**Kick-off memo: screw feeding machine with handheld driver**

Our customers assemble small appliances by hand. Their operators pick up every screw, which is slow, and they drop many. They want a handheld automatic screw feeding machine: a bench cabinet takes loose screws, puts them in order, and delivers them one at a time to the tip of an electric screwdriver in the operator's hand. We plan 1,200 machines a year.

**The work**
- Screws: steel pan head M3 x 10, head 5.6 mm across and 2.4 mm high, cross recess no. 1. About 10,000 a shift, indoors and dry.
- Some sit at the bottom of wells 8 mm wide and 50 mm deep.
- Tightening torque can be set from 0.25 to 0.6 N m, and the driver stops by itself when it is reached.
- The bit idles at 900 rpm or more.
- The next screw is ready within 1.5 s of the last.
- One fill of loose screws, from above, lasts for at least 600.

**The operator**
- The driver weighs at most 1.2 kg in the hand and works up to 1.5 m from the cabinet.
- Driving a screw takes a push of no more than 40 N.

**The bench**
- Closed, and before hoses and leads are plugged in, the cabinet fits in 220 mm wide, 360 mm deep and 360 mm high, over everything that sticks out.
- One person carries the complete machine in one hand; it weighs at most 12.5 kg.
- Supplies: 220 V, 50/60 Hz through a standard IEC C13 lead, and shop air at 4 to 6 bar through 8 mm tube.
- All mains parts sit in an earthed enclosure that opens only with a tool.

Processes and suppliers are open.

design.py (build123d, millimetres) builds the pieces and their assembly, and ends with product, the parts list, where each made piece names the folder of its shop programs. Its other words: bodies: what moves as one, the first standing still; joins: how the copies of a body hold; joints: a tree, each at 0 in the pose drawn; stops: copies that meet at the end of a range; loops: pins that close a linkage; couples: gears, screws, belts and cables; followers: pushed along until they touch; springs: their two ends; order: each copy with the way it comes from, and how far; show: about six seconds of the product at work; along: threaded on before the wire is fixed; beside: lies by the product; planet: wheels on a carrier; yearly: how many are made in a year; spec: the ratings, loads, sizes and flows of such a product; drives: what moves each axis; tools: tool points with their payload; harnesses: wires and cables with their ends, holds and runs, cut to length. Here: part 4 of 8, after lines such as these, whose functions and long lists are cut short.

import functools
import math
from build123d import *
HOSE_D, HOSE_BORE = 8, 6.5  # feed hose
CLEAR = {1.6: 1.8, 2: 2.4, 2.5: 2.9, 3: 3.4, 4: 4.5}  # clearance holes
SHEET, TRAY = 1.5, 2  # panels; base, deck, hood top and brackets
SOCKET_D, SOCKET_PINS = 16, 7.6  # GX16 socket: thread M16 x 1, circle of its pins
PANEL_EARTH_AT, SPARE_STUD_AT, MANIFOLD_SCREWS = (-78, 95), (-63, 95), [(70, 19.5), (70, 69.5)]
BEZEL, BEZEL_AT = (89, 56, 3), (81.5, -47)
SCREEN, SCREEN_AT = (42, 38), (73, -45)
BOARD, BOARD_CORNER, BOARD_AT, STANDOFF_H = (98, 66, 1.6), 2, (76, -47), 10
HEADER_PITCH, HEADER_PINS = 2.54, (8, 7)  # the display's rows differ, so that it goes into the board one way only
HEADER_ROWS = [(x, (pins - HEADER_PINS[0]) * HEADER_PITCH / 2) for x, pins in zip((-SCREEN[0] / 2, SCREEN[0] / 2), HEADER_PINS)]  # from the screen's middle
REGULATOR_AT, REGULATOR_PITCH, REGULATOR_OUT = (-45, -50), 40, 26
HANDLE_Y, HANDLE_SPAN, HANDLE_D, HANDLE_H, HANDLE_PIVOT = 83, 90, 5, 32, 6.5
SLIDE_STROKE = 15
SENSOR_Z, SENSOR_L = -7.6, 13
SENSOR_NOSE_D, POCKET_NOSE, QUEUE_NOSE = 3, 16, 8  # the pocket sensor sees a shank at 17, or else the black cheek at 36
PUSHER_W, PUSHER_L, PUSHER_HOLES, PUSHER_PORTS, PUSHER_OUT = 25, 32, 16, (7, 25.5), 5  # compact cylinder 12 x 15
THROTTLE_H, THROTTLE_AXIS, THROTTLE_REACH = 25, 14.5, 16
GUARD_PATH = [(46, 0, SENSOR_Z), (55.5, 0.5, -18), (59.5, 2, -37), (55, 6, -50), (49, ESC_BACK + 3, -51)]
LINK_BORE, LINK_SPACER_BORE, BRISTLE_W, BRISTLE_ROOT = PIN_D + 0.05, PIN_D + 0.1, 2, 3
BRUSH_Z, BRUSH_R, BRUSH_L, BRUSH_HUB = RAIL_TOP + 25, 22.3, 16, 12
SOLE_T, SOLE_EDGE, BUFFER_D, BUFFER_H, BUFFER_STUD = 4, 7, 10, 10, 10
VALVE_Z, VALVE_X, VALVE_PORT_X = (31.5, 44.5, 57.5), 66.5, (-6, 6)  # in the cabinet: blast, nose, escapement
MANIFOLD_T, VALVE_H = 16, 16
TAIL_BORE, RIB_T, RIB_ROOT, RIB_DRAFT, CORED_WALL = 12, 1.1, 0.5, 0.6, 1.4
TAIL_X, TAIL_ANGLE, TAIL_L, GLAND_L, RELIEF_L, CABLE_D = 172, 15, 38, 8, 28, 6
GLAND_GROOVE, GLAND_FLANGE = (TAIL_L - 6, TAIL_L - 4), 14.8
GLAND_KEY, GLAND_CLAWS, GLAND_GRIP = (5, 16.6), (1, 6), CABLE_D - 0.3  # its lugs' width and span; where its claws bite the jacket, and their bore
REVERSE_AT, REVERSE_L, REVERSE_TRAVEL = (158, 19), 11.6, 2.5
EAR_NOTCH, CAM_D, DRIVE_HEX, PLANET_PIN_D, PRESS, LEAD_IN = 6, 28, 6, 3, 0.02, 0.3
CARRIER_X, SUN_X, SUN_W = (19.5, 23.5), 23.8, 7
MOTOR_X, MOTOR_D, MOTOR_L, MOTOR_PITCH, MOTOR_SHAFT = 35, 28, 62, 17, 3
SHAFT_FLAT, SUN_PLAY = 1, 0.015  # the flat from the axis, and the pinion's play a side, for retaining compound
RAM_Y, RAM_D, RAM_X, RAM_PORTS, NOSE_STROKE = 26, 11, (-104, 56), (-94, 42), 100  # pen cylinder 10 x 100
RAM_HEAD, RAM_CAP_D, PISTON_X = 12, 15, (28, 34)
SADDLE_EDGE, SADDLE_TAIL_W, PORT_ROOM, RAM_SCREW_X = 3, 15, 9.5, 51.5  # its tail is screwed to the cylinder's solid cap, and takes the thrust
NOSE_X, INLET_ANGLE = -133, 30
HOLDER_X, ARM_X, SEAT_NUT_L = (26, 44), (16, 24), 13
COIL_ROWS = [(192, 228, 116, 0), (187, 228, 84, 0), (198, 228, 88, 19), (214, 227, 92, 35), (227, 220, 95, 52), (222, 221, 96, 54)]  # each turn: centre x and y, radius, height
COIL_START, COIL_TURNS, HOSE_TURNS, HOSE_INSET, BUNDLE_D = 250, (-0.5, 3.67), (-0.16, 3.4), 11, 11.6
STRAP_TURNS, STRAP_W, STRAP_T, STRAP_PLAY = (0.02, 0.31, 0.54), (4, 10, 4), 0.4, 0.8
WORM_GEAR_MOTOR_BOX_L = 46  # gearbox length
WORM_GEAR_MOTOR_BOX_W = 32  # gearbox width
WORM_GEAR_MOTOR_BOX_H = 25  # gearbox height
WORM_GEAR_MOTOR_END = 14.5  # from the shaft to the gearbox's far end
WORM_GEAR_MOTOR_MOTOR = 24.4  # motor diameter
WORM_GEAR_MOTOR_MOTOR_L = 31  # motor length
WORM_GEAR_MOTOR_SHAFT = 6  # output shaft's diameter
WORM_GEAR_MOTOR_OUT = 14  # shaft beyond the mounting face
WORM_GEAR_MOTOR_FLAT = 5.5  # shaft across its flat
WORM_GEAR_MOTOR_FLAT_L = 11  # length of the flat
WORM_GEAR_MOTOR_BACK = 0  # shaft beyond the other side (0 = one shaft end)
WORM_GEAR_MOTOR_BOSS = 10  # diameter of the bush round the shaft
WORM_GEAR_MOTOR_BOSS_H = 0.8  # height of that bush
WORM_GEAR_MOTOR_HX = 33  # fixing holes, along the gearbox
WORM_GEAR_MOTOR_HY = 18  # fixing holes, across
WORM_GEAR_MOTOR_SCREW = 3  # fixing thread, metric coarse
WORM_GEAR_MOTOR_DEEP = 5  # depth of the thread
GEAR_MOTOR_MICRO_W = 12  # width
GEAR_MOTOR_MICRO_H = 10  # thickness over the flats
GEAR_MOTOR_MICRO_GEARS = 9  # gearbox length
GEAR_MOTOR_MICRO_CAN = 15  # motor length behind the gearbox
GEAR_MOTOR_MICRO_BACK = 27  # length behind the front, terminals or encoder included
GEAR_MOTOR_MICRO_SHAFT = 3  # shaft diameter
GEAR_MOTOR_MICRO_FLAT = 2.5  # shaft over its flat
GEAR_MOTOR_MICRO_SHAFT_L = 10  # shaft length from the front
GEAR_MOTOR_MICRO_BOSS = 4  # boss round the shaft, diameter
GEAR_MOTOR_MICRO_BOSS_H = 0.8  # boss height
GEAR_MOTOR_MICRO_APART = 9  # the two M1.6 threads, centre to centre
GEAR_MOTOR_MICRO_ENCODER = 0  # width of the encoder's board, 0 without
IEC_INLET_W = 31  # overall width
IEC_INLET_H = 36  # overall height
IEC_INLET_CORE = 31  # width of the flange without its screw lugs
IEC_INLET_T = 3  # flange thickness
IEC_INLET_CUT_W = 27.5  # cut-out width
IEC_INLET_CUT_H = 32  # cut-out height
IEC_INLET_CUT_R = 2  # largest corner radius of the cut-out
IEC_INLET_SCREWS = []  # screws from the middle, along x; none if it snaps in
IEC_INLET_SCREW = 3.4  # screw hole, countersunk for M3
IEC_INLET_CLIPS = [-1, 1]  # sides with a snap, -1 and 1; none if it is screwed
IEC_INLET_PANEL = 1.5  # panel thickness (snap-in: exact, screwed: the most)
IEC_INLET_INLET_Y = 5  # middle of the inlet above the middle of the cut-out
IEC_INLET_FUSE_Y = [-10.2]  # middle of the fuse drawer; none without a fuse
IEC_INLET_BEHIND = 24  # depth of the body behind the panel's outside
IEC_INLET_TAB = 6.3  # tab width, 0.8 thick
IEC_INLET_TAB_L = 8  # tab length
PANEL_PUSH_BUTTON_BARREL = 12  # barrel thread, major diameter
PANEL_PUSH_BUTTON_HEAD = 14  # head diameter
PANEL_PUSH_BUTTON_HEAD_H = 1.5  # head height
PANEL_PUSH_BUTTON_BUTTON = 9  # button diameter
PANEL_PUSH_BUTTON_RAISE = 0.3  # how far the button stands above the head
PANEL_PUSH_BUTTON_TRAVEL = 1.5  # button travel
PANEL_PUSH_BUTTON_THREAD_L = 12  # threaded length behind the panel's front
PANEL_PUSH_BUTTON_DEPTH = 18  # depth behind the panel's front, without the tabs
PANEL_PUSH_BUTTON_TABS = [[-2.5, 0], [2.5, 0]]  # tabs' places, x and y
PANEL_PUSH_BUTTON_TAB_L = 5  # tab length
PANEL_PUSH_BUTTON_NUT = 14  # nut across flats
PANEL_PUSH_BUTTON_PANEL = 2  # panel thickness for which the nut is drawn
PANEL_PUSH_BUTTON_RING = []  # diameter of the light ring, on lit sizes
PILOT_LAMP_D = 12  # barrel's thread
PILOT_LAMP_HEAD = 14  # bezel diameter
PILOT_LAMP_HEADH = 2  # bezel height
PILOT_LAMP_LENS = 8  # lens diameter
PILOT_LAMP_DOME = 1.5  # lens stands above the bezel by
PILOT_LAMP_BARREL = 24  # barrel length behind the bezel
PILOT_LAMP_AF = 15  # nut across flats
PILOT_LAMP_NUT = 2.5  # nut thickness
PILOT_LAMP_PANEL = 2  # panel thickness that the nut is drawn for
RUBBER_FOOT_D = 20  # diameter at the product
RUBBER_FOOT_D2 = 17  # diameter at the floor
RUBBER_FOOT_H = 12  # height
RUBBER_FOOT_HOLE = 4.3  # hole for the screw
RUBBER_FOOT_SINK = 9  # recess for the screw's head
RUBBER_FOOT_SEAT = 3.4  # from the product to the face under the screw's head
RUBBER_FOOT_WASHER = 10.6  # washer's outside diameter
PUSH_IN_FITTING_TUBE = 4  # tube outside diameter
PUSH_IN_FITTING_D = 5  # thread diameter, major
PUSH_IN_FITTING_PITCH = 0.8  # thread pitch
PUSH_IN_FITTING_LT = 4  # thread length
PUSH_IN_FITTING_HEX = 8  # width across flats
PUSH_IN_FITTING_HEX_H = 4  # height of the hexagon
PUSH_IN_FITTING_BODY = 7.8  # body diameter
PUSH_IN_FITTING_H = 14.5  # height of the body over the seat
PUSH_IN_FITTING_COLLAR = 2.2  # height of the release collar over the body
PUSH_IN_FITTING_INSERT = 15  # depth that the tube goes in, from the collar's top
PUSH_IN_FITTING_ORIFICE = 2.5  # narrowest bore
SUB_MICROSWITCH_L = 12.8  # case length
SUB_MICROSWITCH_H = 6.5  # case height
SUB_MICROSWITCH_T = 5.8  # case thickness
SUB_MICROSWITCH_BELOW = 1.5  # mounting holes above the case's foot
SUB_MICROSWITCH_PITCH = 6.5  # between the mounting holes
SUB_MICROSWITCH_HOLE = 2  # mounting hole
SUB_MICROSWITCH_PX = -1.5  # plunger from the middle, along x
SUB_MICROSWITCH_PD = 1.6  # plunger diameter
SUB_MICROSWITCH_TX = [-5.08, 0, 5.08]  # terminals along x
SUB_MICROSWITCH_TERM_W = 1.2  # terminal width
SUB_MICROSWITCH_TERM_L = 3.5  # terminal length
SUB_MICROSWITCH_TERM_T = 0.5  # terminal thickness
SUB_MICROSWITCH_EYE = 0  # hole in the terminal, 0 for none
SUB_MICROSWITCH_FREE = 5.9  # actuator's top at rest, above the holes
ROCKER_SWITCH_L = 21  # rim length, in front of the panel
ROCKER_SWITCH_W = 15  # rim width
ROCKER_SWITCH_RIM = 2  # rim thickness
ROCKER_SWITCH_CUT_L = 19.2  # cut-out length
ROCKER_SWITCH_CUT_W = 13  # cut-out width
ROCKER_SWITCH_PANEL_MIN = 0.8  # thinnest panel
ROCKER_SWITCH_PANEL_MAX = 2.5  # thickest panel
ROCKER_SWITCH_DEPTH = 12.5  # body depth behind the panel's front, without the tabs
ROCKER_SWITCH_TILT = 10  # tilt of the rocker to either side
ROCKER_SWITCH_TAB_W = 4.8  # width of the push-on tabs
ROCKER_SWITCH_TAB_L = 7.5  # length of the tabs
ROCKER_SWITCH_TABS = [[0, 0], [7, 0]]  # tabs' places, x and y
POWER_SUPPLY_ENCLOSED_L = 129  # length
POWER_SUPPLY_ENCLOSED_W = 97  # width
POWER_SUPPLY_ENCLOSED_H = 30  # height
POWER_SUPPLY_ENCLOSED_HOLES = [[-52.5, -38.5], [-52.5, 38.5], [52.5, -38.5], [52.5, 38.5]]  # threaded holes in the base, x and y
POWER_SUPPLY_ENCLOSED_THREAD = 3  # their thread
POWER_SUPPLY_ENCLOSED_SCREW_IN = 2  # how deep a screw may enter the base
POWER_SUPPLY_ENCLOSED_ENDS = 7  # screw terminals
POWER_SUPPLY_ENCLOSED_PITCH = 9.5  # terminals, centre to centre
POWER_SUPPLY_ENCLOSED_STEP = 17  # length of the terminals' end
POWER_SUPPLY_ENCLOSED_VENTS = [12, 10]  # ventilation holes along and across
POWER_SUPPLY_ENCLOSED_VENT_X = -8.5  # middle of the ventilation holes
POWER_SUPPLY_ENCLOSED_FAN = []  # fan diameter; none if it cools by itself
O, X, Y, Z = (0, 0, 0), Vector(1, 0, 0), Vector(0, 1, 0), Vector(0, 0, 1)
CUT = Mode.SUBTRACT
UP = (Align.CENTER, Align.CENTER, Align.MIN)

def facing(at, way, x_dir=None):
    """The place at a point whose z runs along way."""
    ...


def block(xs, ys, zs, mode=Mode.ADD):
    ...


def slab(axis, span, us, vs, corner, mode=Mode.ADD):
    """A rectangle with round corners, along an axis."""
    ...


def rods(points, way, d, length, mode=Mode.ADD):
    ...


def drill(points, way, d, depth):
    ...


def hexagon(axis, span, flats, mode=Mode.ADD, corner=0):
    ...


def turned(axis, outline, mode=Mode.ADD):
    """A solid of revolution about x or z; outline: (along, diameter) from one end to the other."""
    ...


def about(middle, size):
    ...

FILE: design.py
def make_handle_bail():
    """About its pivots."""
    with BuildPart() as bail:
        half, top = HANDLE_SPAN / 2, HANDLE_H - HANDLE_D / 2 - HANDLE_PIVOT
        with BuildLine():
            path = FilletPolyline((-half, 0, 0), (-half, 0, top), (half, 0, top), (half, 0, 0), radius=7)
        with BuildSketch():
            with Locations((-half, 0)):
                Circle(HANDLE_D / 2)
        sweep(path=path)
        with Locations(*[facing((x, 0, 0), -Z) for x in (-half, half)]):
            Cone(HANDLE_D / 2, 1.3, 2.1, align=UP)
        drill([(-HANDLE_SPAN, 0, 0)], X, 2.05, 2 * HANDLE_SPAN)
    return bail.part


def make_driver_socket():
    with BuildPart() as shell:
        turned("z", [(-7.5, SOCKET_D), (0, SOCKET_D), (0, 19), (1.5, 19), (2, 18), (2, SOCKET_D), (8, SOCKET_D)])
        drill([(0, 0, -7.5)], Z, 13.2, 16)
    return shell.part


def make_socket_insert():
    with BuildPart() as insert:
        rods([(0, 0, -7.5)], Z, 13.2, 5)
        with PolarLocations(SOCKET_PINS / 2, 6):
            Cylinder(0.5, 20, mode=CUT)
        Cylinder(0.5, 20, mode=CUT)
    return insert.part


def make_socket_pins():
    with BuildPart() as pins:
        with Locations((0, 0, -12)):
            with PolarLocations(SOCKET_PINS / 2, 6):
                Cylinder(0.5, 18, align=UP)
            Cylinder(0.5, 18, align=UP)
    return pins.part


def make_air_port():
    """Bulkhead union for 4 mm tube, thread M12 x 1."""
    with BuildPart() as union:
        hexagon("z", (0, 4), 14)
        turned("z", [(-21, 9), (-19, 9), (-19, 12), (4, 12), (6, 11)])
        turned("z", [(-21, 4), (-7.5, 4), (-7.5, 3), (-6, 3), (-6, 4), (1, 4), (1, 6), (6, 6)], CUT)
    return union.part


def make_port_collar():
    with BuildPart() as collar:
        turned("z", [(-5, 6), (0, 6), (0, 10), (2, 10), (2.5, 9)])
        drill([(0, 0, -5)], Z, 4.1, 8)
    return collar.part


def make_display():
    """On the board's underside, which lies on z = 0."""
    with BuildPart() as display:
        block(about(0, SCREEN[0] + 6), about(0, SCREEN[1] + 6), (STANDOFF_H - 4.5, STANDOFF_H - 0.5))
        block(about(0, SCREEN[0]), about(0, SCREEN[1]), (STANDOFF_H - 0.5, STANDOFF_H + SHEET + BEZEL[2] - 0.3))
        for (x, y), pins in zip(HEADER_ROWS, HEADER_PINS):  # pin headers
            block(about(x, 2.5), about(-y, pins * HEADER_PITCH), (0, STANDOFF_H - 4.5))
    return display.part


def make_filter_regulator():
    """Its bracket lies on y = -REGULATOR_OUT, the ports' axis on z = 0."""
    with BuildPart() as unit:
        turned("z", [(-45, 6), (-40, 6), (-38, 16), (-32, 23), (-11, 23), (-11, 20), (20, 20), (20, 22), (28, 22), (29, 20)])  # drain, bowl, bonnet, knob
        slab("z", about(0, 22), about(0, 26), about(0, 26), 3)
        rods([(0, 13, 0)], Y, 25, 12)  # gauge
        turned("x", [(-35, 14), (0, 14), (0, 12), (31, 12)])
        turned("x", [(-35, 8), (-17, 8), (-17, 4), (15, 4), (15, 6), (31, 6)], CUT)  # ISO 14743: push-in 8 in, push-in 6 out
        block(about(0, 16), (-REGULATOR_OUT, 0), (11, 13))
        slab("y", (-REGULATOR_OUT, TRAY - REGULATOR_OUT), about(0, REGULATOR_PITCH + 10), (10, 20), 2)
        drill([(x, -REGULATOR_OUT, 15) for x in about(0, REGULATOR_PITCH)], Y, CLEAR[3], TRAY)
    return unit.part


MANIFOLD_Z = (MANIFOLD_SCREWS[0][1] - 7, MANIFOLD_SCREWS[1][1] + 7)
GALLERY_X, GALLERY_Y, VALVE_SCREWS = (-7, 7), 11, [(-12.2, 3.4), (12.2, -3.4)]


def make_valve_manifold():
    with BuildPart() as manifold:
        block(about(0, 28), (0, MANIFOLD_T), MANIFOLD_Z)
        for x in GALLERY_X:  # supply, exhaust
            drill([(x, GALLERY_Y, MANIFOLD_Z[1])], -Z, 5, 6)
            drill([(x, GALLERY_Y, MANIFOLD_Z[1])], -Z, 4.2, MANIFOLD_Z[1] - VALVE_Z[0] + 3)
            drill([(x, GALLERY_Y, z) for z in VALVE_Z], Y, 3, MANIFOLD_T)
        drill([(x - VALVE_X, 0, z) for x, z in MANIFOLD_SCREWS], Y, 4, 7.2)
        drill([(x, MANIFOLD_T, z + up) for z in VALVE_Z for x, up in VALVE_SCREWS], -Y, 2, 5)
    return manifold.part


def make_valve(ports):
    """10 mm wide, on the manifold's face at y = 0, its coil toward -x."""
    with BuildPart() as valve:
        block((-16, 14), (0, VALVE_H), about(0, 10.5))
        block((-40, -16), (1, VALVE_H + 4), about(0, 10))
        drill([(x, VALVE_H, 0) for x in VALVE_PORT_X[:ports]], -Y, 5, 5)
        drill([(VALVE_PORT_X[0], VALVE_H, 0)], -Y, 2.5, VALVE_H)
        drill([(x, 0, z) for x, z in VALVE_SCREWS], Y, CLEAR[2], VALVE_H)
    return valve.part


def make_silencer():
    with BuildPart() as silencer:
        turned("z", [(-4, 5), (3, 5), (3, 7), (13, 5)])
        hexagon("z", (0, 3), 8)
    return silencer.part


def make_supply_elbow():
    with BuildPart() as elbow:
        turned("z", [(-4, 5), (4, 5), (4, 10), (18, 10)])
        hexagon("z", (0, 4), 8)
        rods([(0, 0, 12)], X, 12.5, 20)
        drill([(20, 0, 12)], -X, 6, 16)
        drill([(0, 0, 12)], X, 3, 6)
        drill([(0, 0, -4)], Z, 2.5, 17)
    return elbow.part


def make_throttle_stem():
    with BuildPart() as stem:
        rods([(0, 0, -3.5)], Z, 5, 3.5)
        hexagon("z", (0, 9), 7.5)
        rods([(0, 0, 9)], Z, 5, 3)
        drill([(0, 0, -3.5)], Z, 2, 16)
    return stem.part


def make_throttle_body():
    """The tube goes in from +x."""
    with BuildPart() as body:
        turned("z", [(9, 9.5), (20, 9.5), (20, 10.5), (THROTTLE_H - 1, 10.5), (THROTTLE_H, 8.5)])
        rods([(0, 0, THROTTLE_AXIS)], X, 9, THROTTLE_REACH - 2)
        rods([(THROTTLE_REACH - 2, 0, THROTTLE_AXIS)], X, 10, 2)
        drill([(THROTTLE_REACH, 0, THROTTLE_AXIS)], -X, 4, 13)
        drill([(0, 0, THROTTLE_AXIS)], X, 1.8, 4)
        turned("z", [(9, 5), (12, 5), (12, 2), (16, 2)], CUT)
    return body.part


def make_slide_cylinder():
    """Its front face lies on x = 0, the ports face up."""
    with BuildPart() as body:
        slab("x", (-PUSHER_L, 0), about(0, PUSHER_W), about(0, PUSHER_W), 2)
        for k in (-1, 1):
            block((-PUSHER_L, 0), (k * (PUSHER_W / 2 - 0.8), k * PUSHER_W), about(0, 8), CUT)
        drill([(0, y, z) for y in about(0, PUSHER_HOLES) for z in about(0, PUSHER_HOLES)], -X, CLEAR[3], PUSHER_L)
        drill([(-PUSHER_L, y, z) for y in about(0, PUSHER_HOLES) for z in about(0, PUSHER_HOLES)], X, 6, 3.5)
        turned("x", [(-28, 8), (-26, 8), (-26, 12), (SLIDE_STROKE - 21, 12), (SLIDE_STROKE - 21, 6.06), (0, 6.06)], CUT)
        drill([(-x, 0, PUSHER_W / 2) for x in PUSHER_PORTS], -Z, 5, 4.5)
        drill([(-x, 0, PUSHER_W / 2) for x in PUSHER_PORTS], -Z, 2, 9)
    return body.part


def make_slide_piston():
    with BuildPart() as rod:
        turned("x", [(-26, 11.94), (-21, 11.94), (-21, 6), (PUSHER_OUT, 6)])
        drill([(PUSHER_OUT, 0, 0)], -X, 3, 8)
    return rod.part


def make_nose_cylinder():
    with BuildPart() as body:
        slab("x", (RAM_X[0], RAM_X[0] + 20), about(0, RAM_HEAD), about(0, RAM_HEAD), 1.5)
        rods([(RAM_X[0] + 20, 0, 0)], X, RAM_D, RAM_X[1] - RAM_X[0] - 20 - 24)
        turned("x", [(RAM_X[0], 4.06), (RAM_PORTS[0] - 3, 4.06), (RAM_PORTS[0] - 3, 4.8), (PISTON_X[0] - NOSE_STROKE, 4.8), (PISTON_X[0] - NOSE_STROKE, 10), (PISTON_X[1], 10)], CUT)
        drill([(RAM_PORTS[0], RAM_HEAD / 2, 0)], -Y, 5, 3.5)
        drill([(RAM_PORTS[0], RAM_HEAD / 2, 0)], -Y, 2, 6)
    return body.part


def make_nose_cylinder_cap():
    with BuildPart() as cap:
        turned("x", [(RAM_X[1] - 28, RAM_CAP_D), (RAM_X[1] - 1, RAM_CAP_D), (RAM_X[1], RAM_CAP_D - 2)])
        turned("x", [(RAM_X[1] - 28, RAM_D), (RAM_X[1] - 24, RAM_D), (RAM_X[1] - 24, 10), (PISTON_X[1], 10), (PISTON_X[1], 3), (RAM_PORTS[1] + 2, 3)], CUT)
        for k in (-1, 1):
            block((RAM_X[1] - 28, RAM_X[1]), (k * RAM_HEAD / 2, k * 10), about(0, 16), CUT)
        drill([(RAM_PORTS[1], RAM_HEAD / 2, 0)], -Y, 5, 3.5)
        drill([(RAM_PORTS[1], RAM_HEAD / 2, 0)], -Y, 2, 6)
        drill([(RAM_SCREW_X, RAM_HEAD / 2, 0)], -Y, 3, RAM_HEAD)
    return cap.part


ROD_END = NOSE_X + ARM_X[0] - 6


def make_nose_piston():
    with BuildPart() as rod:
        turned("x", [(ROD_END, 3.2), (ROD_END + 0.4, 4), (PISTON_X[0], 4), (PISTON_X[0], 9.94), (PISTON_X[1], 9.94)])
    return rod.part


def make_screw_sensor(nose):
    """Its thread begins at z = 0, and its nose looks along -z; the lead leaves at the other end."""
    with BuildPart() as sensor:
        turned("z", [(-nose, SENSOR_NOSE_D), (0, SENSOR_NOSE_D), (0.3, 4), (SENSOR_L, 4)])
    return sensor.part


def make_lead_guard():
    turns, steps, radius = 26, 8, 2.45
    with BuildPart() as guard:
        with BuildLine(mode=Mode.PRIVATE):
            spine = Spline(*GUARD_PATH, tangents=[X, Y])
        points, side = [], Z
        for k in range(turns * steps + 1):
            way = spine % (k / (turns * steps))
            side = (side - way * side.dot(way)).normalized()
            angle = 2 * math.pi * k / steps
            points.append(spine @ (k / (turns * steps)) + (side * math.cos(angle) + way.cross(side) * math.sin(angle)) * radius)
        with BuildLine():
            coil = Spline(*points)
        with BuildSketch(Plane(coil @ 0, z_dir=coil % 0)):
            Circle(0.45)
        sweep(path=coil, is_frenet=True)
    return guard.part


def make_rubber_buffer():
    with BuildPart() as buffer:
        turned("z", [(0, BUFFER_D), (BUFFER_H, BUFFER_D), (BUFFER_H, 4), (BUFFER_H + BUFFER_STUD, 4)])
        drill([(0, 0, 0)], Z, 4, 4.6)
    return buffer.part


def make_bristle_strip():
    with BuildPart() as strip:
        block(about(0, BRISTLE_W), (2, BRUSH_L), (-BRUSH_R, -BRISTLE_ROOT))
    return strip.part


def make_driver_motor():
    """Its front face lies on x = 0, the can toward +x."""
    with BuildPart() as motor:
        turned("x", [(-2, 10), (0, 10), (0, MOTOR_D), (MOTOR_L - 1, MOTOR_D), (MOTOR_L, MOTOR_D - 2), (MOTOR_L, 10), (MOTOR_L + 2, 10)])
        for k in (-1, 1):
            block((MOTOR_L, MOTOR_L + 4), about(0, 2.8), about(k * 10, 0.5))  # terminals
        drill([(-2, 0, 0)], X, 3.05, 32)
        drill([(0, y, 0) for y in about(0, MOTOR_PITCH)], X, 2.5, 4.5)
    return motor.part


def make_driver_motor_shaft():
    with BuildPart() as shaft:
        turned("x", [(-11, 2.5), (-10.7, MOTOR_SHAFT), (29.9, MOTOR_SHAFT)])
        block((-11, SUN_X + SUN_W - MOTOR_X), (SHAFT_FLAT, MOTOR_SHAFT), about(0, MOTOR_SHAFT), CUT)
    return shaft.part


def make_reverse_switch():
    with BuildPart() as case:
        block(about(0, REVERSE_L), (-4, 0), about(0, 4))
        block(about(0, 4 + REVERSE_TRAVEL), (-2, 0), about(0, 3.1), CUT)
        for x in (-3, 0, 3):
            block(about(x, 0.5), (-7, -4), about(0, 1))
    return case.part


def make_reverse_slider():
    with BuildPart() as slider:
        slab("y", (-1.95, 6.5), about(-REVERSE_TRAVEL / 2, 4), about(0, 3), 0.5)
    return slider.part


def make_cable_gland():
    with BuildPart() as gland:
        front, rear, neck = GLAND_GROOVE[0] - TAIL_L + 0.05, GLAND_GROOVE[1] - TAIL_L - 0.05, TAIL_BORE - 0.05
        turned("x", [(front, GLAND_FLANGE), (rear, GLAND_FLANGE)])
        chamfer(gland.edges().filter_by(GeomType.CIRCLE), LEAD_IN)
        turned("x", [(rear, neck), (0, neck), (0, 15), (GLAND_L - 1, 15), (GLAND_L, 13.5)])
        block((front, rear), about(0, GLAND_KEY[0]), about(0, GLAND_KEY[1]))
        bore, (first, last) = CABLE_D + 0.5, GLAND_CLAWS
        turned("x", [(front, bore), (first, bore), (first, GLAND_GRIP), (last, GLAND_GRIP), (GLAND_L, bore)], CUT)
    return gland.part


def make_strain_relief():
    with BuildPart() as relief:
        turned("x", [(GLAND_L, 13), (GLAND_L + 10, 13), (GLAND_L + RELIEF_L, 10)])
        drill([(GLAND_L, 0, 0)], X, CABLE_D, RELIEF_L)
    return relief.part


def coil_place(turn, inset=0):
    """On the middle line of the coiled bundle, or of the hose inside it: x points outward, y along it. The lead-in lies before turn 0."""
    row, part = divmod(turn + 1, 1)
    x, y, radius, z = (a + (b - a) * part for a, b in zip(COIL_ROWS[int(row)], COIL_ROWS[int(row) + 1]))
    return Pos(x, y, max(z, BUNDLE_D / 2 + STRAP_PLAY + STRAP_T)) * Rot(0, 0, COIL_START + 360 * turn) * Pos(radius - inset, 0, 0)


def crossings(strap, inset):
    """How far round the coil each turn is where it passes through a strap."""
    seat, (first, last) = coil_place(STRAP_TURNS[strap]).inverse(), HOSE_TURNS if inset else COIL_TURNS
    turns = [turn for k in range(-1, len(COIL_ROWS)) if first < (turn := STRAP_TURNS[strap] + k) < last]
    for _ in range(5):
        turns = [turn - (seat * coil_place(turn, inset)).position.Y / (math.tau * COIL_ROWS[1][2]) for turn in turns]
    return turns

def make_coil_strap(strap):
    seat = coil_place(STRAP_TURNS[strap]).inverse()
    lines = [(round(turn - STRAP_TURNS[strap]), (seat * coil_place(turn, inset)).position, d) for inset, d in ((0, BUNDLE_D), (HOSE_INSET, HOSE_D)) for turn in crossings(strap, inset)]
    layers = sorted({layer for layer, _, _ in lines})
    with BuildPart() as band:
        for grow, mode in ((STRAP_PLAY + STRAP_T, Mode.ADD), (STRAP_PLAY, CUT)):
            for neighbours in zip(layers, layers[1:]):
                with BuildSketch(Plane.XZ):
                    for _, at, d in (line for line in lines if line[0] in neighbours):
                        with Locations((at.X, at.Z)):
                            Circle(d / 2 + grow)
                    make_hull()
                extrude(amount=STRAP_W[strap] / 2, both=True, mode=mode)
    return band.part


def make_worm_gear_motor_gearbox():
    mid = WORM_GEAR_MOTOR_END - WORM_GEAR_MOTOR_BOX_L / 2
    with BuildPart() as gearbox:
        with Locations((mid, 0, -WORM_GEAR_MOTOR_BOX_H / 2)):
            Box(WORM_GEAR_MOTOR_BOX_L, WORM_GEAR_MOTOR_BOX_W, WORM_GEAR_MOTOR_BOX_H)
        fillet(gearbox.edges().filter_by(Axis.Z), 3)
        with BuildSketch(Plane.XY.offset(-2)):
            with Locations((mid, 0)):
                RectangleRounded(WORM_GEAR_MOTOR_BOX_L, WORM_GEAR_MOTOR_BOX_W, 3)
                RectangleRounded(WORM_GEAR_MOTOR_BOX_L - 0.8, WORM_GEAR_MOTOR_BOX_W - 0.8, 2.6, mode=Mode.SUBTRACT)
        extrude(amount=-0.4, mode=Mode.SUBTRACT)  # the joint under the cover plate
        with Locations((0, 0, WORM_GEAR_MOTOR_BOSS_H / 2)):
            Cylinder(WORM_GEAR_MOTOR_BOSS / 2, WORM_GEAR_MOTOR_BOSS_H)
        with Locations((0, 0, -WORM_GEAR_MOTOR_BOX_H / 2)):
            Cylinder(WORM_GEAR_MOTOR_SHAFT / 2 + 0.05, 2 * WORM_GEAR_MOTOR_BOX_H, mode=Mode.SUBTRACT)
        with Locations(*[(mid + x * WORM_GEAR_MOTOR_HX / 2, y * WORM_GEAR_MOTOR_HY / 2, -WORM_GEAR_MOTOR_DEEP / 2) for x in (-1, 1) for y in (-1, 1)]):
            Cylinder(WORM_GEAR_MOTOR_SCREW / 2, WORM_GEAR_MOTOR_DEEP, mode=Mode.SUBTRACT)
    return gearbox.part


def make_worm_gear_motor_motor():
    back = WORM_GEAR_MOTOR_END - WORM_GEAR_MOTOR_BOX_L - WORM_GEAR_MOTOR_MOTOR_L
    with BuildPart() as motor:
        with Locations(Location((back + WORM_GEAR_MOTOR_MOTOR_L / 2, 0, -WORM_GEAR_MOTOR_BOX_H / 2), (0, 90, 0))):
            Cylinder(WORM_GEAR_MOTOR_MOTOR / 2, WORM_GEAR_MOTOR_MOTOR_L)
        fillet(motor.faces().sort_by(Axis.X)[0].edges(), 1.5)
        with Locations(Location((back - 1.2, 0, -WORM_GEAR_MOTOR_BOX_H / 2), (0, 90, 0))):
            Cylinder(WORM_GEAR_MOTOR_MOTOR * 0.2, 2.4)  # the rear bearing
    return motor.part


def make_worm_gear_motor_tags():
    back = WORM_GEAR_MOTOR_END - WORM_GEAR_MOTOR_BOX_L - WORM_GEAR_MOTOR_MOTOR_L
    with BuildPart() as tags:
        with Locations((back - 4, WORM_GEAR_MOTOR_MOTOR * 0.33, -WORM_GEAR_MOTOR_BOX_H / 2), (back - 4, -WORM_GEAR_MOTOR_MOTOR * 0.33, -WORM_GEAR_MOTOR_BOX_H / 2)):
            Box(8, 0.5, 2.8)
            Cylinder(0.6, 3, rotation=(90, 0, 0), mode=Mode.SUBTRACT)
    return tags.part


def make_worm_gear_motor_shaft():
    with BuildPart() as shaft:
        with Locations((0, 0, (WORM_GEAR_MOTOR_OUT - WORM_GEAR_MOTOR_BOX_H - WORM_GEAR_MOTOR_BACK) / 2)):
            Cylinder(WORM_GEAR_MOTOR_SHAFT / 2, WORM_GEAR_MOTOR_OUT + WORM_GEAR_MOTOR_BOX_H + WORM_GEAR_MOTOR_BACK)
        chamfer(shaft.edges().filter_by(GeomType.CIRCLE), 0.4)
        with Locations((WORM_GEAR_MOTOR_FLAT, 0, WORM_GEAR_MOTOR_OUT - WORM_GEAR_MOTOR_FLAT_L / 2)):
            Box(WORM_GEAR_MOTOR_SHAFT, WORM_GEAR_MOTOR_SHAFT, WORM_GEAR_MOTOR_FLAT_L, mode=Mode.SUBTRACT)
        if WORM_GEAR_MOTOR_BACK:
            with Locations((WORM_GEAR_MOTOR_FLAT, 0, WORM_GEAR_MOTOR_FLAT_L / 2 - WORM_GEAR_MOTOR_BOX_H - WORM_GEAR_MOTOR_BACK)):
                Box(WORM_GEAR_MOTOR_SHAFT, WORM_GEAR_MOTOR_SHAFT, WORM_GEAR_MOTOR_FLAT_L, mode=Mode.SUBTRACT)
    return shaft.part


def make_gear_motor_micro_motor():
    end = -GEAR_MOTOR_MICRO_GEARS - GEAR_MOTOR_MICRO_CAN
    top = Align.CENTER, Align.CENTER, Align.MAX
    with BuildPart() as motor:
        Box(GEAR_MOTOR_MICRO_W, GEAR_MOTOR_MICRO_H, 1.5, align=top)  # front plate
        with Locations((0, 0, -GEAR_MOTOR_MICRO_GEARS + 1)):
            Box(GEAR_MOTOR_MICRO_W, GEAR_MOTOR_MICRO_H, 1, align=top)
        with Locations((GEAR_MOTOR_MICRO_W / 2 - 1.1, 1.1 - GEAR_MOTOR_MICRO_H / 2, -0.5), (1.1 - GEAR_MOTOR_MICRO_W / 2, GEAR_MOTOR_MICRO_H / 2 - 1.1, -0.5)):
            Cylinder(1, GEAR_MOTOR_MICRO_GEARS - 1, align=top)  # posts between the plates
        with Locations((-1.8, -1.8, 0.8 - GEAR_MOTOR_MICRO_GEARS)):
            Cylinder(2.9, 3.2, align=(Align.CENTER, Align.CENTER, Align.MIN))  # a middle gear
        Cylinder(GEAR_MOTOR_MICRO_BOSS / 2, GEAR_MOTOR_MICRO_BOSS_H, align=(Align.CENTER, Align.CENTER, Align.MIN))
        Cylinder(GEAR_MOTOR_MICRO_SHAFT / 2 + 0.03, 4, mode=Mode.SUBTRACT)
        with Locations((-GEAR_MOTOR_MICRO_APART / 2, 0, 0), (GEAR_MOTOR_MICRO_APART / 2, 0, 0)):
            Cylinder(0.8, 4, mode=Mode.SUBTRACT)
        with BuildSketch(Plane.XY.offset(-GEAR_MOTOR_MICRO_GEARS)):
            Circle(GEAR_MOTOR_MICRO_W / 2)
            Rectangle(GEAR_MOTOR_MICRO_W + 1, GEAR_MOTOR_MICRO_H, mode=Mode.INTERSECT)
        extrude(amount=-GEAR_MOTOR_MICRO_CAN)
        with Locations((0, 0, end)):
            Cylinder(2.5, 1, align=top)  # rear bearing
        with Locations((-4, 0, end), (4, 0, end)):
            Box(0.4, 1.8, 3, align=top)  # terminals
        if GEAR_MOTOR_MICRO_ENCODER:
            with Locations((0, 0, end - 2)):
                Box(GEAR_MOTOR_MICRO_ENCODER, GEAR_MOTOR_MICRO_H, 1, align=top)
                Cylinder(0.5, 4, align=top)
            with Locations((0, 0, -GEAR_MOTOR_MICRO_BACK)):
                Cylinder(3.8, 3, align=(Align.CENTER, Align.CENTER, Align.MIN))  # magnet on the motor's rear shaft
    return motor.part


def make_gear_motor_micro_shaft():
    with BuildPart() as shaft:
        with Locations((0, 0, -4.5)):
            Cylinder(GEAR_MOTOR_MICRO_SHAFT / 2, GEAR_MOTOR_MICRO_SHAFT_L + 4.5, align=(Align.CENTER, Align.CENTER, Align.MIN))
        with Locations((0, GEAR_MOTOR_MICRO_FLAT - GEAR_MOTOR_MICRO_SHAFT / 2, GEAR_MOTOR_MICRO_BOSS_H + 0.2)):
            Box(GEAR_MOTOR_MICRO_SHAFT, GEAR_MOTOR_MICRO_SHAFT, GEAR_MOTOR_MICRO_SHAFT_L, align=(Align.CENTER, Align.MIN, Align.MIN), mode=Mode.SUBTRACT)
        with BuildSketch(Plane.XY.offset(-4.5)):
            Circle(3.3)
            with PolarLocations(3.5, 22):
                Rectangle(0.9, 0.5)  # teeth of the last gear
        extrude(amount=2.8)
    return shaft.part


def make_iec_inlet_inlet():
    floor = IEC_INLET_T - 16.5  # the pins stand on it
    with BuildPart() as inlet:
        with BuildSketch():
            RectangleRounded(IEC_INLET_CORE, IEC_INLET_H, 2)
            for x in IEC_INLET_SCREWS:
                with Locations((x, 0)):
                    Circle(IEC_INLET_W / 2 - abs(x))
            make_hull()
        extrude(amount=IEC_INLET_T)
        with BuildSketch():
            RectangleRounded(IEC_INLET_CUT_W - 0.4, IEC_INLET_CUT_H - 0.4, IEC_INLET_CUT_R + 0.3)
        extrude(amount=-IEC_INLET_BEHIND)
        with BuildSketch(Plane.XY.offset(IEC_INLET_T)):
            with Locations((0, IEC_INLET_INLET_Y)):
                Polygon((-12.3, -8.3), (12.3, -8.3), (12.3, 3.3), (7.3, 8.3), (-7.3, 8.3), (-12.3, 3.3), align=None)
        extrude(amount=-16.5, mode=Mode.SUBTRACT)
        with Locations((-7, IEC_INLET_INLET_Y - 2, floor - 0.5), (7, IEC_INLET_INLET_Y - 2, floor - 0.5), (0, IEC_INLET_INLET_Y + 2, floor - 0.5)):
            Box(2, 4, 15.5, align=(Align.CENTER, Align.CENTER, Align.MIN))
        with Locations((-7, IEC_INLET_INLET_Y - 2, -IEC_INLET_BEHIND), (7, IEC_INLET_INLET_Y - 2, -IEC_INLET_BEHIND), (0, IEC_INLET_INLET_Y + 2, -IEC_INLET_BEHIND)):
            Box(0.8, IEC_INLET_TAB, 2 * IEC_INLET_TAB_L)
        for x in IEC_INLET_SCREWS:
            with Locations((x, 0, IEC_INLET_T)):
                CounterSinkHole(IEC_INLET_SCREW / 2, 3.2)
        for side in IEC_INLET_CLIPS:  # snaps that spring out behind the panel
            with BuildSketch(Plane.XZ):
                Polygon((side * (IEC_INLET_CUT_W / 2 - 0.5), -IEC_INLET_PANEL - 0.1), (side * (IEC_INLET_CUT_W / 2 + 1), -IEC_INLET_PANEL - 0.1), (side * (IEC_INLET_CUT_W / 2 - 0.5), -IEC_INLET_PANEL - 7), align=None)
            extrude(amount=4, both=True)
        for y in IEC_INLET_FUSE_Y:
            with BuildSketch(Plane.XY.offset(IEC_INLET_T)):
                with Locations((0, y)):
                    Rectangle(24, 8)
                    Rectangle(23, 7, mode=Mode.SUBTRACT)
                with Locations((0, y + 3)):
                    Rectangle(7, 2)  # notch to pull the drawer out
            extrude(amount=-1.5, mode=Mode.SUBTRACT)
    return inlet.part


def make_panel_push_button_body():
    with BuildPart() as body:
        with Locations((0, 0, PANEL_PUSH_BUTTON_HEAD_H / 2)):
            Cylinder(PANEL_PUSH_BUTTON_HEAD / 2, PANEL_PUSH_BUTTON_HEAD_H)
        chamfer(body.edges().sort_by(Axis.Z)[-1], 0.8)
        with Locations((0, 0, -PANEL_PUSH_BUTTON_THREAD_L / 2)):
            Cylinder(PANEL_PUSH_BUTTON_BARREL / 2, PANEL_PUSH_BUTTON_THREAD_L)
        with Locations((0, 0, -PANEL_PUSH_BUTTON_DEPTH / 2)):
            Cylinder(PANEL_PUSH_BUTTON_BARREL / 2 - 1, PANEL_PUSH_BUTTON_DEPTH)  # plastic switch block
        with Locations(*[(x, y, -PANEL_PUSH_BUTTON_DEPTH - PANEL_PUSH_BUTTON_TAB_L / 2) for x, y in PANEL_PUSH_BUTTON_TABS]):
            Box(0.5, 2.2 if PANEL_PUSH_BUTTON_BARREL < 14 else 2.8, PANEL_PUSH_BUTTON_TAB_L)
        with Locations(*[Location((x, y, -PANEL_PUSH_BUTTON_DEPTH - PANEL_PUSH_BUTTON_TAB_L + 2), (0, 90, 0)) for x, y in PANEL_PUSH_BUTTON_TABS]):
            Cylinder(0.6, 1, mode=Mode.SUBTRACT)
        for ring in PANEL_PUSH_BUTTON_RING:  # light ring round the button
            with Locations((0, 0, PANEL_PUSH_BUTTON_HEAD_H)):
                Cylinder(ring / 2, 0.5, mode=Mode.SUBTRACT)
        with Locations((0, 0, PANEL_PUSH_BUTTON_HEAD_H - 2.6 - PANEL_PUSH_BUTTON_TRAVEL)):
            Cylinder(PANEL_PUSH_BUTTON_BUTTON / 2 + 0.1, 9, align=(Align.CENTER, Align.CENTER, Align.MIN), mode=Mode.SUBTRACT)
    return body.part


def make_panel_push_button_button():
    with BuildPart() as button:
        with Locations((0, 0, PANEL_PUSH_BUTTON_HEAD_H - 2.5)):
            Cylinder(PANEL_PUSH_BUTTON_BUTTON / 2, 2.5 + PANEL_PUSH_BUTTON_RAISE, align=(Align.CENTER, Align.CENTER, Align.MIN))
        fillet(button.edges().sort_by(Axis.Z)[-1], 0.25)
    return button.part


def make_panel_push_button_nut():
    with BuildPart() as nut:
        with BuildSketch(Plane.XY.offset(-PANEL_PUSH_BUTTON_PANEL)):
            RegularPolygon(PANEL_PUSH_BUTTON_NUT / 2, 6, major_radius=False)
            Circle(PANEL_PUSH_BUTTON_BARREL / 2 + 0.04, mode=Mode.SUBTRACT)
        extrude(amount=-3)
    return nut.part


def make_pilot_lamp_bezel():
    with BuildPart() as bezel:
        Cylinder(PILOT_LAMP_HEAD / 2, PILOT_LAMP_HEADH, align=(Align.CENTER, Align.CENTER, Align.MIN))
        chamfer(bezel.edges().group_by(Axis.Z)[-1], 0.35 * PILOT_LAMP_HEADH)
        Cylinder(PILOT_LAMP_D / 2, PILOT_LAMP_BARREL, align=(Align.CENTER, Align.CENTER, Align.MAX))
        chamfer(bezel.edges().group_by(Axis.Z)[0], 0.4)
        with Locations((0, 0, PILOT_LAMP_HEADH)):
            Cylinder(PILOT_LAMP_LENS / 2, PILOT_LAMP_HEADH + 2, align=(Align.CENTER, Align.CENTER, Align.MAX), mode=Mode.SUBTRACT)
    return bezel.part


def make_pilot_lamp_lens():
    with BuildPart() as lens:
        with Locations((0, 0, -2)):
            Cylinder(PILOT_LAMP_LENS / 2 - 0.03, PILOT_LAMP_HEADH + PILOT_LAMP_DOME + 2, align=(Align.CENTER, Align.CENTER, Align.MIN))
        fillet(lens.edges().group_by(Axis.Z)[-1], 0.95 * PILOT_LAMP_DOME)
    return lens.part


def make_pilot_lamp_nut():
    with BuildPart() as nut:
        with BuildSketch(Plane.XY.offset(-PILOT_LAMP_PANEL - PILOT_LAMP_NUT)):
            RegularPolygon(PILOT_LAMP_AF / 2, 6, major_radius=False)
            Circle(PILOT_LAMP_D / 2 + 0.03, mode=Mode.SUBTRACT)
        extrude(amount=PILOT_LAMP_NUT)
    return nut.part


def make_rubber_foot_foot():
    with BuildPart() as foot:
        with Locations((0, 0, -RUBBER_FOOT_H / 2)):
            Cone(RUBBER_FOOT_D2 / 2, RUBBER_FOOT_D / 2, RUBBER_FOOT_H)
        fillet(foot.edges().group_by(Axis.Z)[0], 0.08 * RUBBER_FOOT_H + 0.3)
        with Locations((0, 0, -RUBBER_FOOT_H / 2)):
            Cylinder(RUBBER_FOOT_HOLE / 2, RUBBER_FOOT_H, mode=Mode.SUBTRACT)
        with Locations((0, 0, -(RUBBER_FOOT_H + RUBBER_FOOT_SEAT) / 2)):
            Cylinder(RUBBER_FOOT_SINK / 2, RUBBER_FOOT_H - RUBBER_FOOT_SEAT, mode=Mode.SUBTRACT)
        with Locations((0, 0, 0.5 - RUBBER_FOOT_SEAT)):
            Cylinder(RUBBER_FOOT_WASHER / 2, 1, mode=Mode.SUBTRACT)  # the washer, moulded in
    return foot.part


def make_rubber_foot_washer():
    with BuildPart() as washer:
        with Locations((0, 0, 0.5 - RUBBER_FOOT_SEAT)):
            Cylinder(RUBBER_FOOT_WASHER / 2, 1)
            Cylinder(RUBBER_FOOT_HOLE / 2, 1, mode=Mode.SUBTRACT)
    return washer.part


def make_push_in_fitting_body():
    up, down = (Align.CENTER, Align.CENTER, Align.MIN), (Align.CENTER, Align.CENTER, Align.MAX)
    with BuildPart() as body:
        Cylinder(PUSH_IN_FITTING_BODY / 2, PUSH_IN_FITTING_H, align=up)
        chamfer(body.faces().sort_by(Axis.Z)[-1].edges(), 0.6)
        with BuildSketch():
            RegularPolygon(PUSH_IN_FITTING_HEX / 2, 6, major_radius=False)
        extrude(amount=PUSH_IN_FITTING_HEX_H)
        Cylinder(PUSH_IN_FITTING_D / 2, PUSH_IN_FITTING_LT, align=down)
        chamfer(body.faces().sort_by(Axis.Z)[0].edges(), PUSH_IN_FITTING_PITCH * 0.6)
        Cylinder(PUSH_IN_FITTING_ORIFICE / 2, 2 * PUSH_IN_FITTING_H + 2 * PUSH_IN_FITTING_LT, mode=Mode.SUBTRACT)
        with Locations((0, 0, PUSH_IN_FITTING_H)):
            Cylinder(PUSH_IN_FITTING_TUBE / 2 + 0.1, PUSH_IN_FITTING_INSERT - PUSH_IN_FITTING_COLLAR, align=down, mode=Mode.SUBTRACT)  # the tube stops here
            Cylinder(PUSH_IN_FITTING_TUBE / 2 + 1, 6, align=down, mode=Mode.SUBTRACT)  # room for the collar's sleeve
    return body.part


def make_push_in_fitting_collar():
    up = (Align.CENTER, Align.CENTER, Align.MIN)
    with BuildPart() as collar:
        with Locations((0, 0, PUSH_IN_FITTING_H - 4.5)):
            Cylinder(PUSH_IN_FITTING_TUBE / 2 + 0.95, 4.5 + PUSH_IN_FITTING_COLLAR, align=up)
        with Locations((0, 0, PUSH_IN_FITTING_H + 1.1)):
            Cylinder(PUSH_IN_FITTING_TUBE / 2 + 2, PUSH_IN_FITTING_COLLAR - 1.1, align=up)
        chamfer(collar.faces().sort_by(Axis.Z)[-1].edges(), 0.3)
        with Locations((0, 0, PUSH_IN_FITTING_H)):
            Cylinder(PUSH_IN_FITTING_TUBE / 2 + 0.1, 20, mode=Mode.SUBTRACT)
    return collar.part


def make_sub_microswitch_case():
    top = SUB_MICROSWITCH_H - SUB_MICROSWITCH_BELOW
    with BuildPart() as case:
        with Locations((0, top - SUB_MICROSWITCH_H / 2, SUB_MICROSWITCH_T / 2)):
            Box(SUB_MICROSWITCH_L, SUB_MICROSWITCH_H, SUB_MICROSWITCH_T)
        chamfer(case.edges().filter_by(Axis.Z), 0.4)
        with Locations((-SUB_MICROSWITCH_PITCH / 2, 0, SUB_MICROSWITCH_T / 2), (SUB_MICROSWITCH_PITCH / 2, 0, SUB_MICROSWITCH_T / 2)):
            Cylinder(SUB_MICROSWITCH_HOLE / 2, SUB_MICROSWITCH_T, mode=Mode.SUBTRACT)
        with Locations(Location((SUB_MICROSWITCH_PX, top - 1, SUB_MICROSWITCH_T / 2), (90, 0, 0))):
            Cylinder(SUB_MICROSWITCH_PD / 2 + 0.05, 2.4, mode=Mode.SUBTRACT)  # the plunger's guide
        with BuildSketch(Plane.XY.offset(SUB_MICROSWITCH_T - 1.2)):
            with Locations((0, top - SUB_MICROSWITCH_H / 2)):
                Rectangle(SUB_MICROSWITCH_L, SUB_MICROSWITCH_H)
                Rectangle(SUB_MICROSWITCH_L - 0.4, SUB_MICROSWITCH_H - 0.4, mode=Mode.SUBTRACT)
        extrude(amount=0.15, mode=Mode.SUBTRACT)  # joint of case and cover
    return case.part


def make_sub_microswitch_plunger():
    foot = SUB_MICROSWITCH_H - SUB_MICROSWITCH_BELOW - 1.2
    with BuildPart() as plunger:
        with Locations(Location((SUB_MICROSWITCH_PX, (SUB_MICROSWITCH_FREE + foot) / 2, SUB_MICROSWITCH_T / 2), (90, 0, 0))):
            Cylinder(SUB_MICROSWITCH_PD / 2, SUB_MICROSWITCH_FREE - foot)
        fillet(plunger.edges().group_by(Axis.Y)[-1], SUB_MICROSWITCH_PD / 5)
    return plunger.part


def make_sub_microswitch_terminals():
    with BuildPart() as tabs:
        with Locations(*[(x, -SUB_MICROSWITCH_BELOW - SUB_MICROSWITCH_TERM_L / 2, SUB_MICROSWITCH_T / 2) for x in SUB_MICROSWITCH_TX]):
            Box(SUB_MICROSWITCH_TERM_T, SUB_MICROSWITCH_TERM_L, SUB_MICROSWITCH_TERM_W)
        if SUB_MICROSWITCH_EYE:
            with Locations(*[Location((x, -SUB_MICROSWITCH_BELOW - SUB_MICROSWITCH_TERM_L + 2.2, SUB_MICROSWITCH_T / 2), (0, 90, 0)) for x in SUB_MICROSWITCH_TX]):
                Cylinder(SUB_MICROSWITCH_EYE / 2, 2, mode=Mode.SUBTRACT)
    return tabs.part


def make_rocker_switch_housing():
    with BuildPart() as housing:
        with Locations((0, 0, ROCKER_SWITCH_RIM / 2)):
            Box(ROCKER_SWITCH_L, ROCKER_SWITCH_W, ROCKER_SWITCH_RIM)
        fillet(housing.edges().filter_by(Axis.Z), 1)
        chamfer(housing.faces().sort_by(Axis.Z)[-1].edges(), 0.5)
        with Locations((0, 0, -ROCKER_SWITCH_DEPTH / 2)):
            Box(ROCKER_SWITCH_CUT_L - 0.3, ROCKER_SWITCH_CUT_W - 0.3, ROCKER_SWITCH_DEPTH)
        with BuildSketch(Plane.XZ):  # snap wedges at both ends; their slopes take every panel thickness
            end = ROCKER_SWITCH_CUT_L / 2 - 0.2
            Polygon((end, -ROCKER_SWITCH_PANEL_MIN), (end + 0.75, -ROCKER_SWITCH_PANEL_MAX - 0.4), (end, -ROCKER_SWITCH_DEPTH * 0.65), align=None)
            mirror(about=Plane.YZ)
        extrude(amount=ROCKER_SWITCH_CUT_W * 0.22, both=True)
        with Locations((0, 0, -2.5 - ROCKER_SWITCH_L / 10)):  # well for the rocker
            Box(ROCKER_SWITCH_CUT_L - 2.3, ROCKER_SWITCH_CUT_W - 1.7, ROCKER_SWITCH_L, align=(Align.CENTER, Align.CENTER, Align.MIN), mode=Mode.SUBTRACT)
        with Locations(Location((0, 0, ROCKER_SWITCH_RIM / 2), (90, 0, 0))):
            Cylinder(0.65, ROCKER_SWITCH_CUT_W - 0.8, mode=Mode.SUBTRACT)  # the rocker's pivots snap in here
        with Locations(*[(x, y, -ROCKER_SWITCH_DEPTH - ROCKER_SWITCH_TAB_L / 2) for x, y in ROCKER_SWITCH_TABS]):
            Box(0.8, ROCKER_SWITCH_TAB_W, ROCKER_SWITCH_TAB_L)
        with Locations(*[Location((x, y, -ROCKER_SWITCH_DEPTH - ROCKER_SWITCH_TAB_L * 0.6), (0, 90, 0)) for x, y in ROCKER_SWITCH_TABS]):
            Cylinder(ROCKER_SWITCH_TAB_W / 7, 2, mode=Mode.SUBTRACT)
    return housing.part


def make_rocker_switch_rocker():
    r, slope = ROCKER_SWITCH_CUT_L / 2 - 1.3, math.tan(math.radians(ROCKER_SWITCH_TILT))
    top = ROCKER_SWITCH_RIM / 2 + 0.3  # height of the V's bottom above the pivot
    with BuildPart() as level:
        with BuildSketch(Plane.XZ):
            Circle(r)
            Polygon((0, top), (r, top + r * slope), (r, -2), (-r, -2), (-r, top + r * slope), align=None, mode=Mode.INTERSECT)
        extrude(amount=ROCKER_SWITCH_CUT_W / 2 - 1, both=True)
        with Locations(Location((0, 0, 0), (90, 0, 0))):
            Cylinder(0.6, ROCKER_SWITCH_CUT_W - 0.9)
        with BuildSketch(Plane(Location((0.55 * r, 0, top + 0.55 * r * slope), (0, -ROCKER_SWITCH_TILT, 0)))):
            Rectangle(r * 0.4, 0.6)  # I: on
        extrude(amount=-0.2, mode=Mode.SUBTRACT)
        with BuildSketch(Plane(Location((-0.55 * r, 0, top + 0.55 * r * slope), (0, ROCKER_SWITCH_TILT, 0)))):
            Circle(r * 0.2)  # O: off
            Circle(r * 0.2 - 0.5, mode=Mode.SUBTRACT)
        extrude(amount=-0.2, mode=Mode.SUBTRACT)
    with BuildPart() as rocker:
        with Locations(Location((0, 0, ROCKER_SWITCH_RIM / 2), (0, -ROCKER_SWITCH_TILT, 0))):
            add(level.part)
    return rocker.part


def make_power_supply_enclosed_supply():
    edge = POWER_SUPPLY_ENCLOSED_L / 2 - POWER_SUPPLY_ENCLOSED_STEP  # the cover ends here, the terminals begin
    side = -POWER_SUPPLY_ENCLOSED_W / 2 + 3 + POWER_SUPPLY_ENCLOSED_ENDS * POWER_SUPPLY_ENCLOSED_PITCH / 2  # middle of the terminals
    low = Align.CENTER, Align.CENTER, Align.MIN
    with BuildPart() as supply:
        with Locations((-POWER_SUPPLY_ENCLOSED_STEP / 2, 0, 0)):
            Box(POWER_SUPPLY_ENCLOSED_L - POWER_SUPPLY_ENCLOSED_STEP, POWER_SUPPLY_ENCLOSED_W, POWER_SUPPLY_ENCLOSED_H, align=low)
        Box(POWER_SUPPLY_ENCLOSED_L, POWER_SUPPLY_ENCLOSED_W, 1.5, align=low)
        with Locations((edge + POWER_SUPPLY_ENCLOSED_STEP / 2 - 1, side, 0)):
            Box(POWER_SUPPLY_ENCLOSED_STEP - 2, POWER_SUPPLY_ENCLOSED_ENDS * POWER_SUPPLY_ENCLOSED_PITCH + 1.5, POWER_SUPPLY_ENCLOSED_H - 13, align=low)
        with Locations(*[(edge + POWER_SUPPLY_ENCLOSED_STEP / 2 - 1, side + (k - POWER_SUPPLY_ENCLOSED_ENDS / 2) * POWER_SUPPLY_ENCLOSED_PITCH, 0) for k in range(POWER_SUPPLY_ENCLOSED_ENDS + 1)]):
            Box(POWER_SUPPLY_ENCLOSED_STEP - 2, 1.5, POWER_SUPPLY_ENCLOSED_H - 5, align=low)
        with Locations(*[(edge + POWER_SUPPLY_ENCLOSED_STEP / 2, side + (k + 0.5 - POWER_SUPPLY_ENCLOSED_ENDS / 2) * POWER_SUPPLY_ENCLOSED_PITCH, POWER_SUPPLY_ENCLOSED_H - 13) for k in range(POWER_SUPPLY_ENCLOSED_ENDS)]):
            Cylinder(POWER_SUPPLY_ENCLOSED_PITCH * 0.35, 2.5, align=low)  # terminal screws
        with Locations(*[(edge + POWER_SUPPLY_ENCLOSED_STEP / 2, side + (k + 0.5 - POWER_SUPPLY_ENCLOSED_ENDS / 2) * POWER_SUPPLY_ENCLOSED_PITCH, POWER_SUPPLY_ENCLOSED_H - 10.5) for k in range(POWER_SUPPLY_ENCLOSED_ENDS)]):
            Box(POWER_SUPPLY_ENCLOSED_PITCH * 0.6, 1, 1.6, mode=Mode.SUBTRACT)
        with Locations(Location((edge, POWER_SUPPLY_ENCLOSED_W / 2 - 5, POWER_SUPPLY_ENCLOSED_H / 2), (0, 90, 0))):
            Cylinder(2.5, 4, align=low)  # trims the output voltage
        with Locations((POWER_SUPPLY_ENCLOSED_VENT_X, 0, POWER_SUPPLY_ENCLOSED_H)):
            with GridLocations(8, 8, *POWER_SUPPLY_ENCLOSED_VENTS):
                Cylinder(2.5, 2, mode=Mode.SUBTRACT)
        for fan in POWER_SUPPLY_ENCLOSED_FAN:
            with BuildSketch(Plane.XY.offset(POWER_SUPPLY_ENCLOSED_H)):
                with Locations((-POWER_SUPPLY_ENCLOSED_L / 2 + fan / 2 + 8, 0)):
                    for r in (1, 0.78, 0.56):
                        Circle(r * fan / 2)
                        Circle(r * fan / 2 - 4, mode=Mode.SUBTRACT)
                    Rectangle(fan, 3, mode=Mode.SUBTRACT)
                    Rectangle(3, fan, mode=Mode.SUBTRACT)
            extrude(amount=-1, mode=Mode.SUBTRACT)
        with Locations(*[(x, y, 0) for x, y in POWER_SUPPLY_ENCLOSED_HOLES]):
            Cylinder(POWER_SUPPLY_ENCLOSED_THREAD / 2, POWER_SUPPLY_ENCLOSED_SCREW_IN, align=low, mode=Mode.SUBTRACT)
    return supply.part
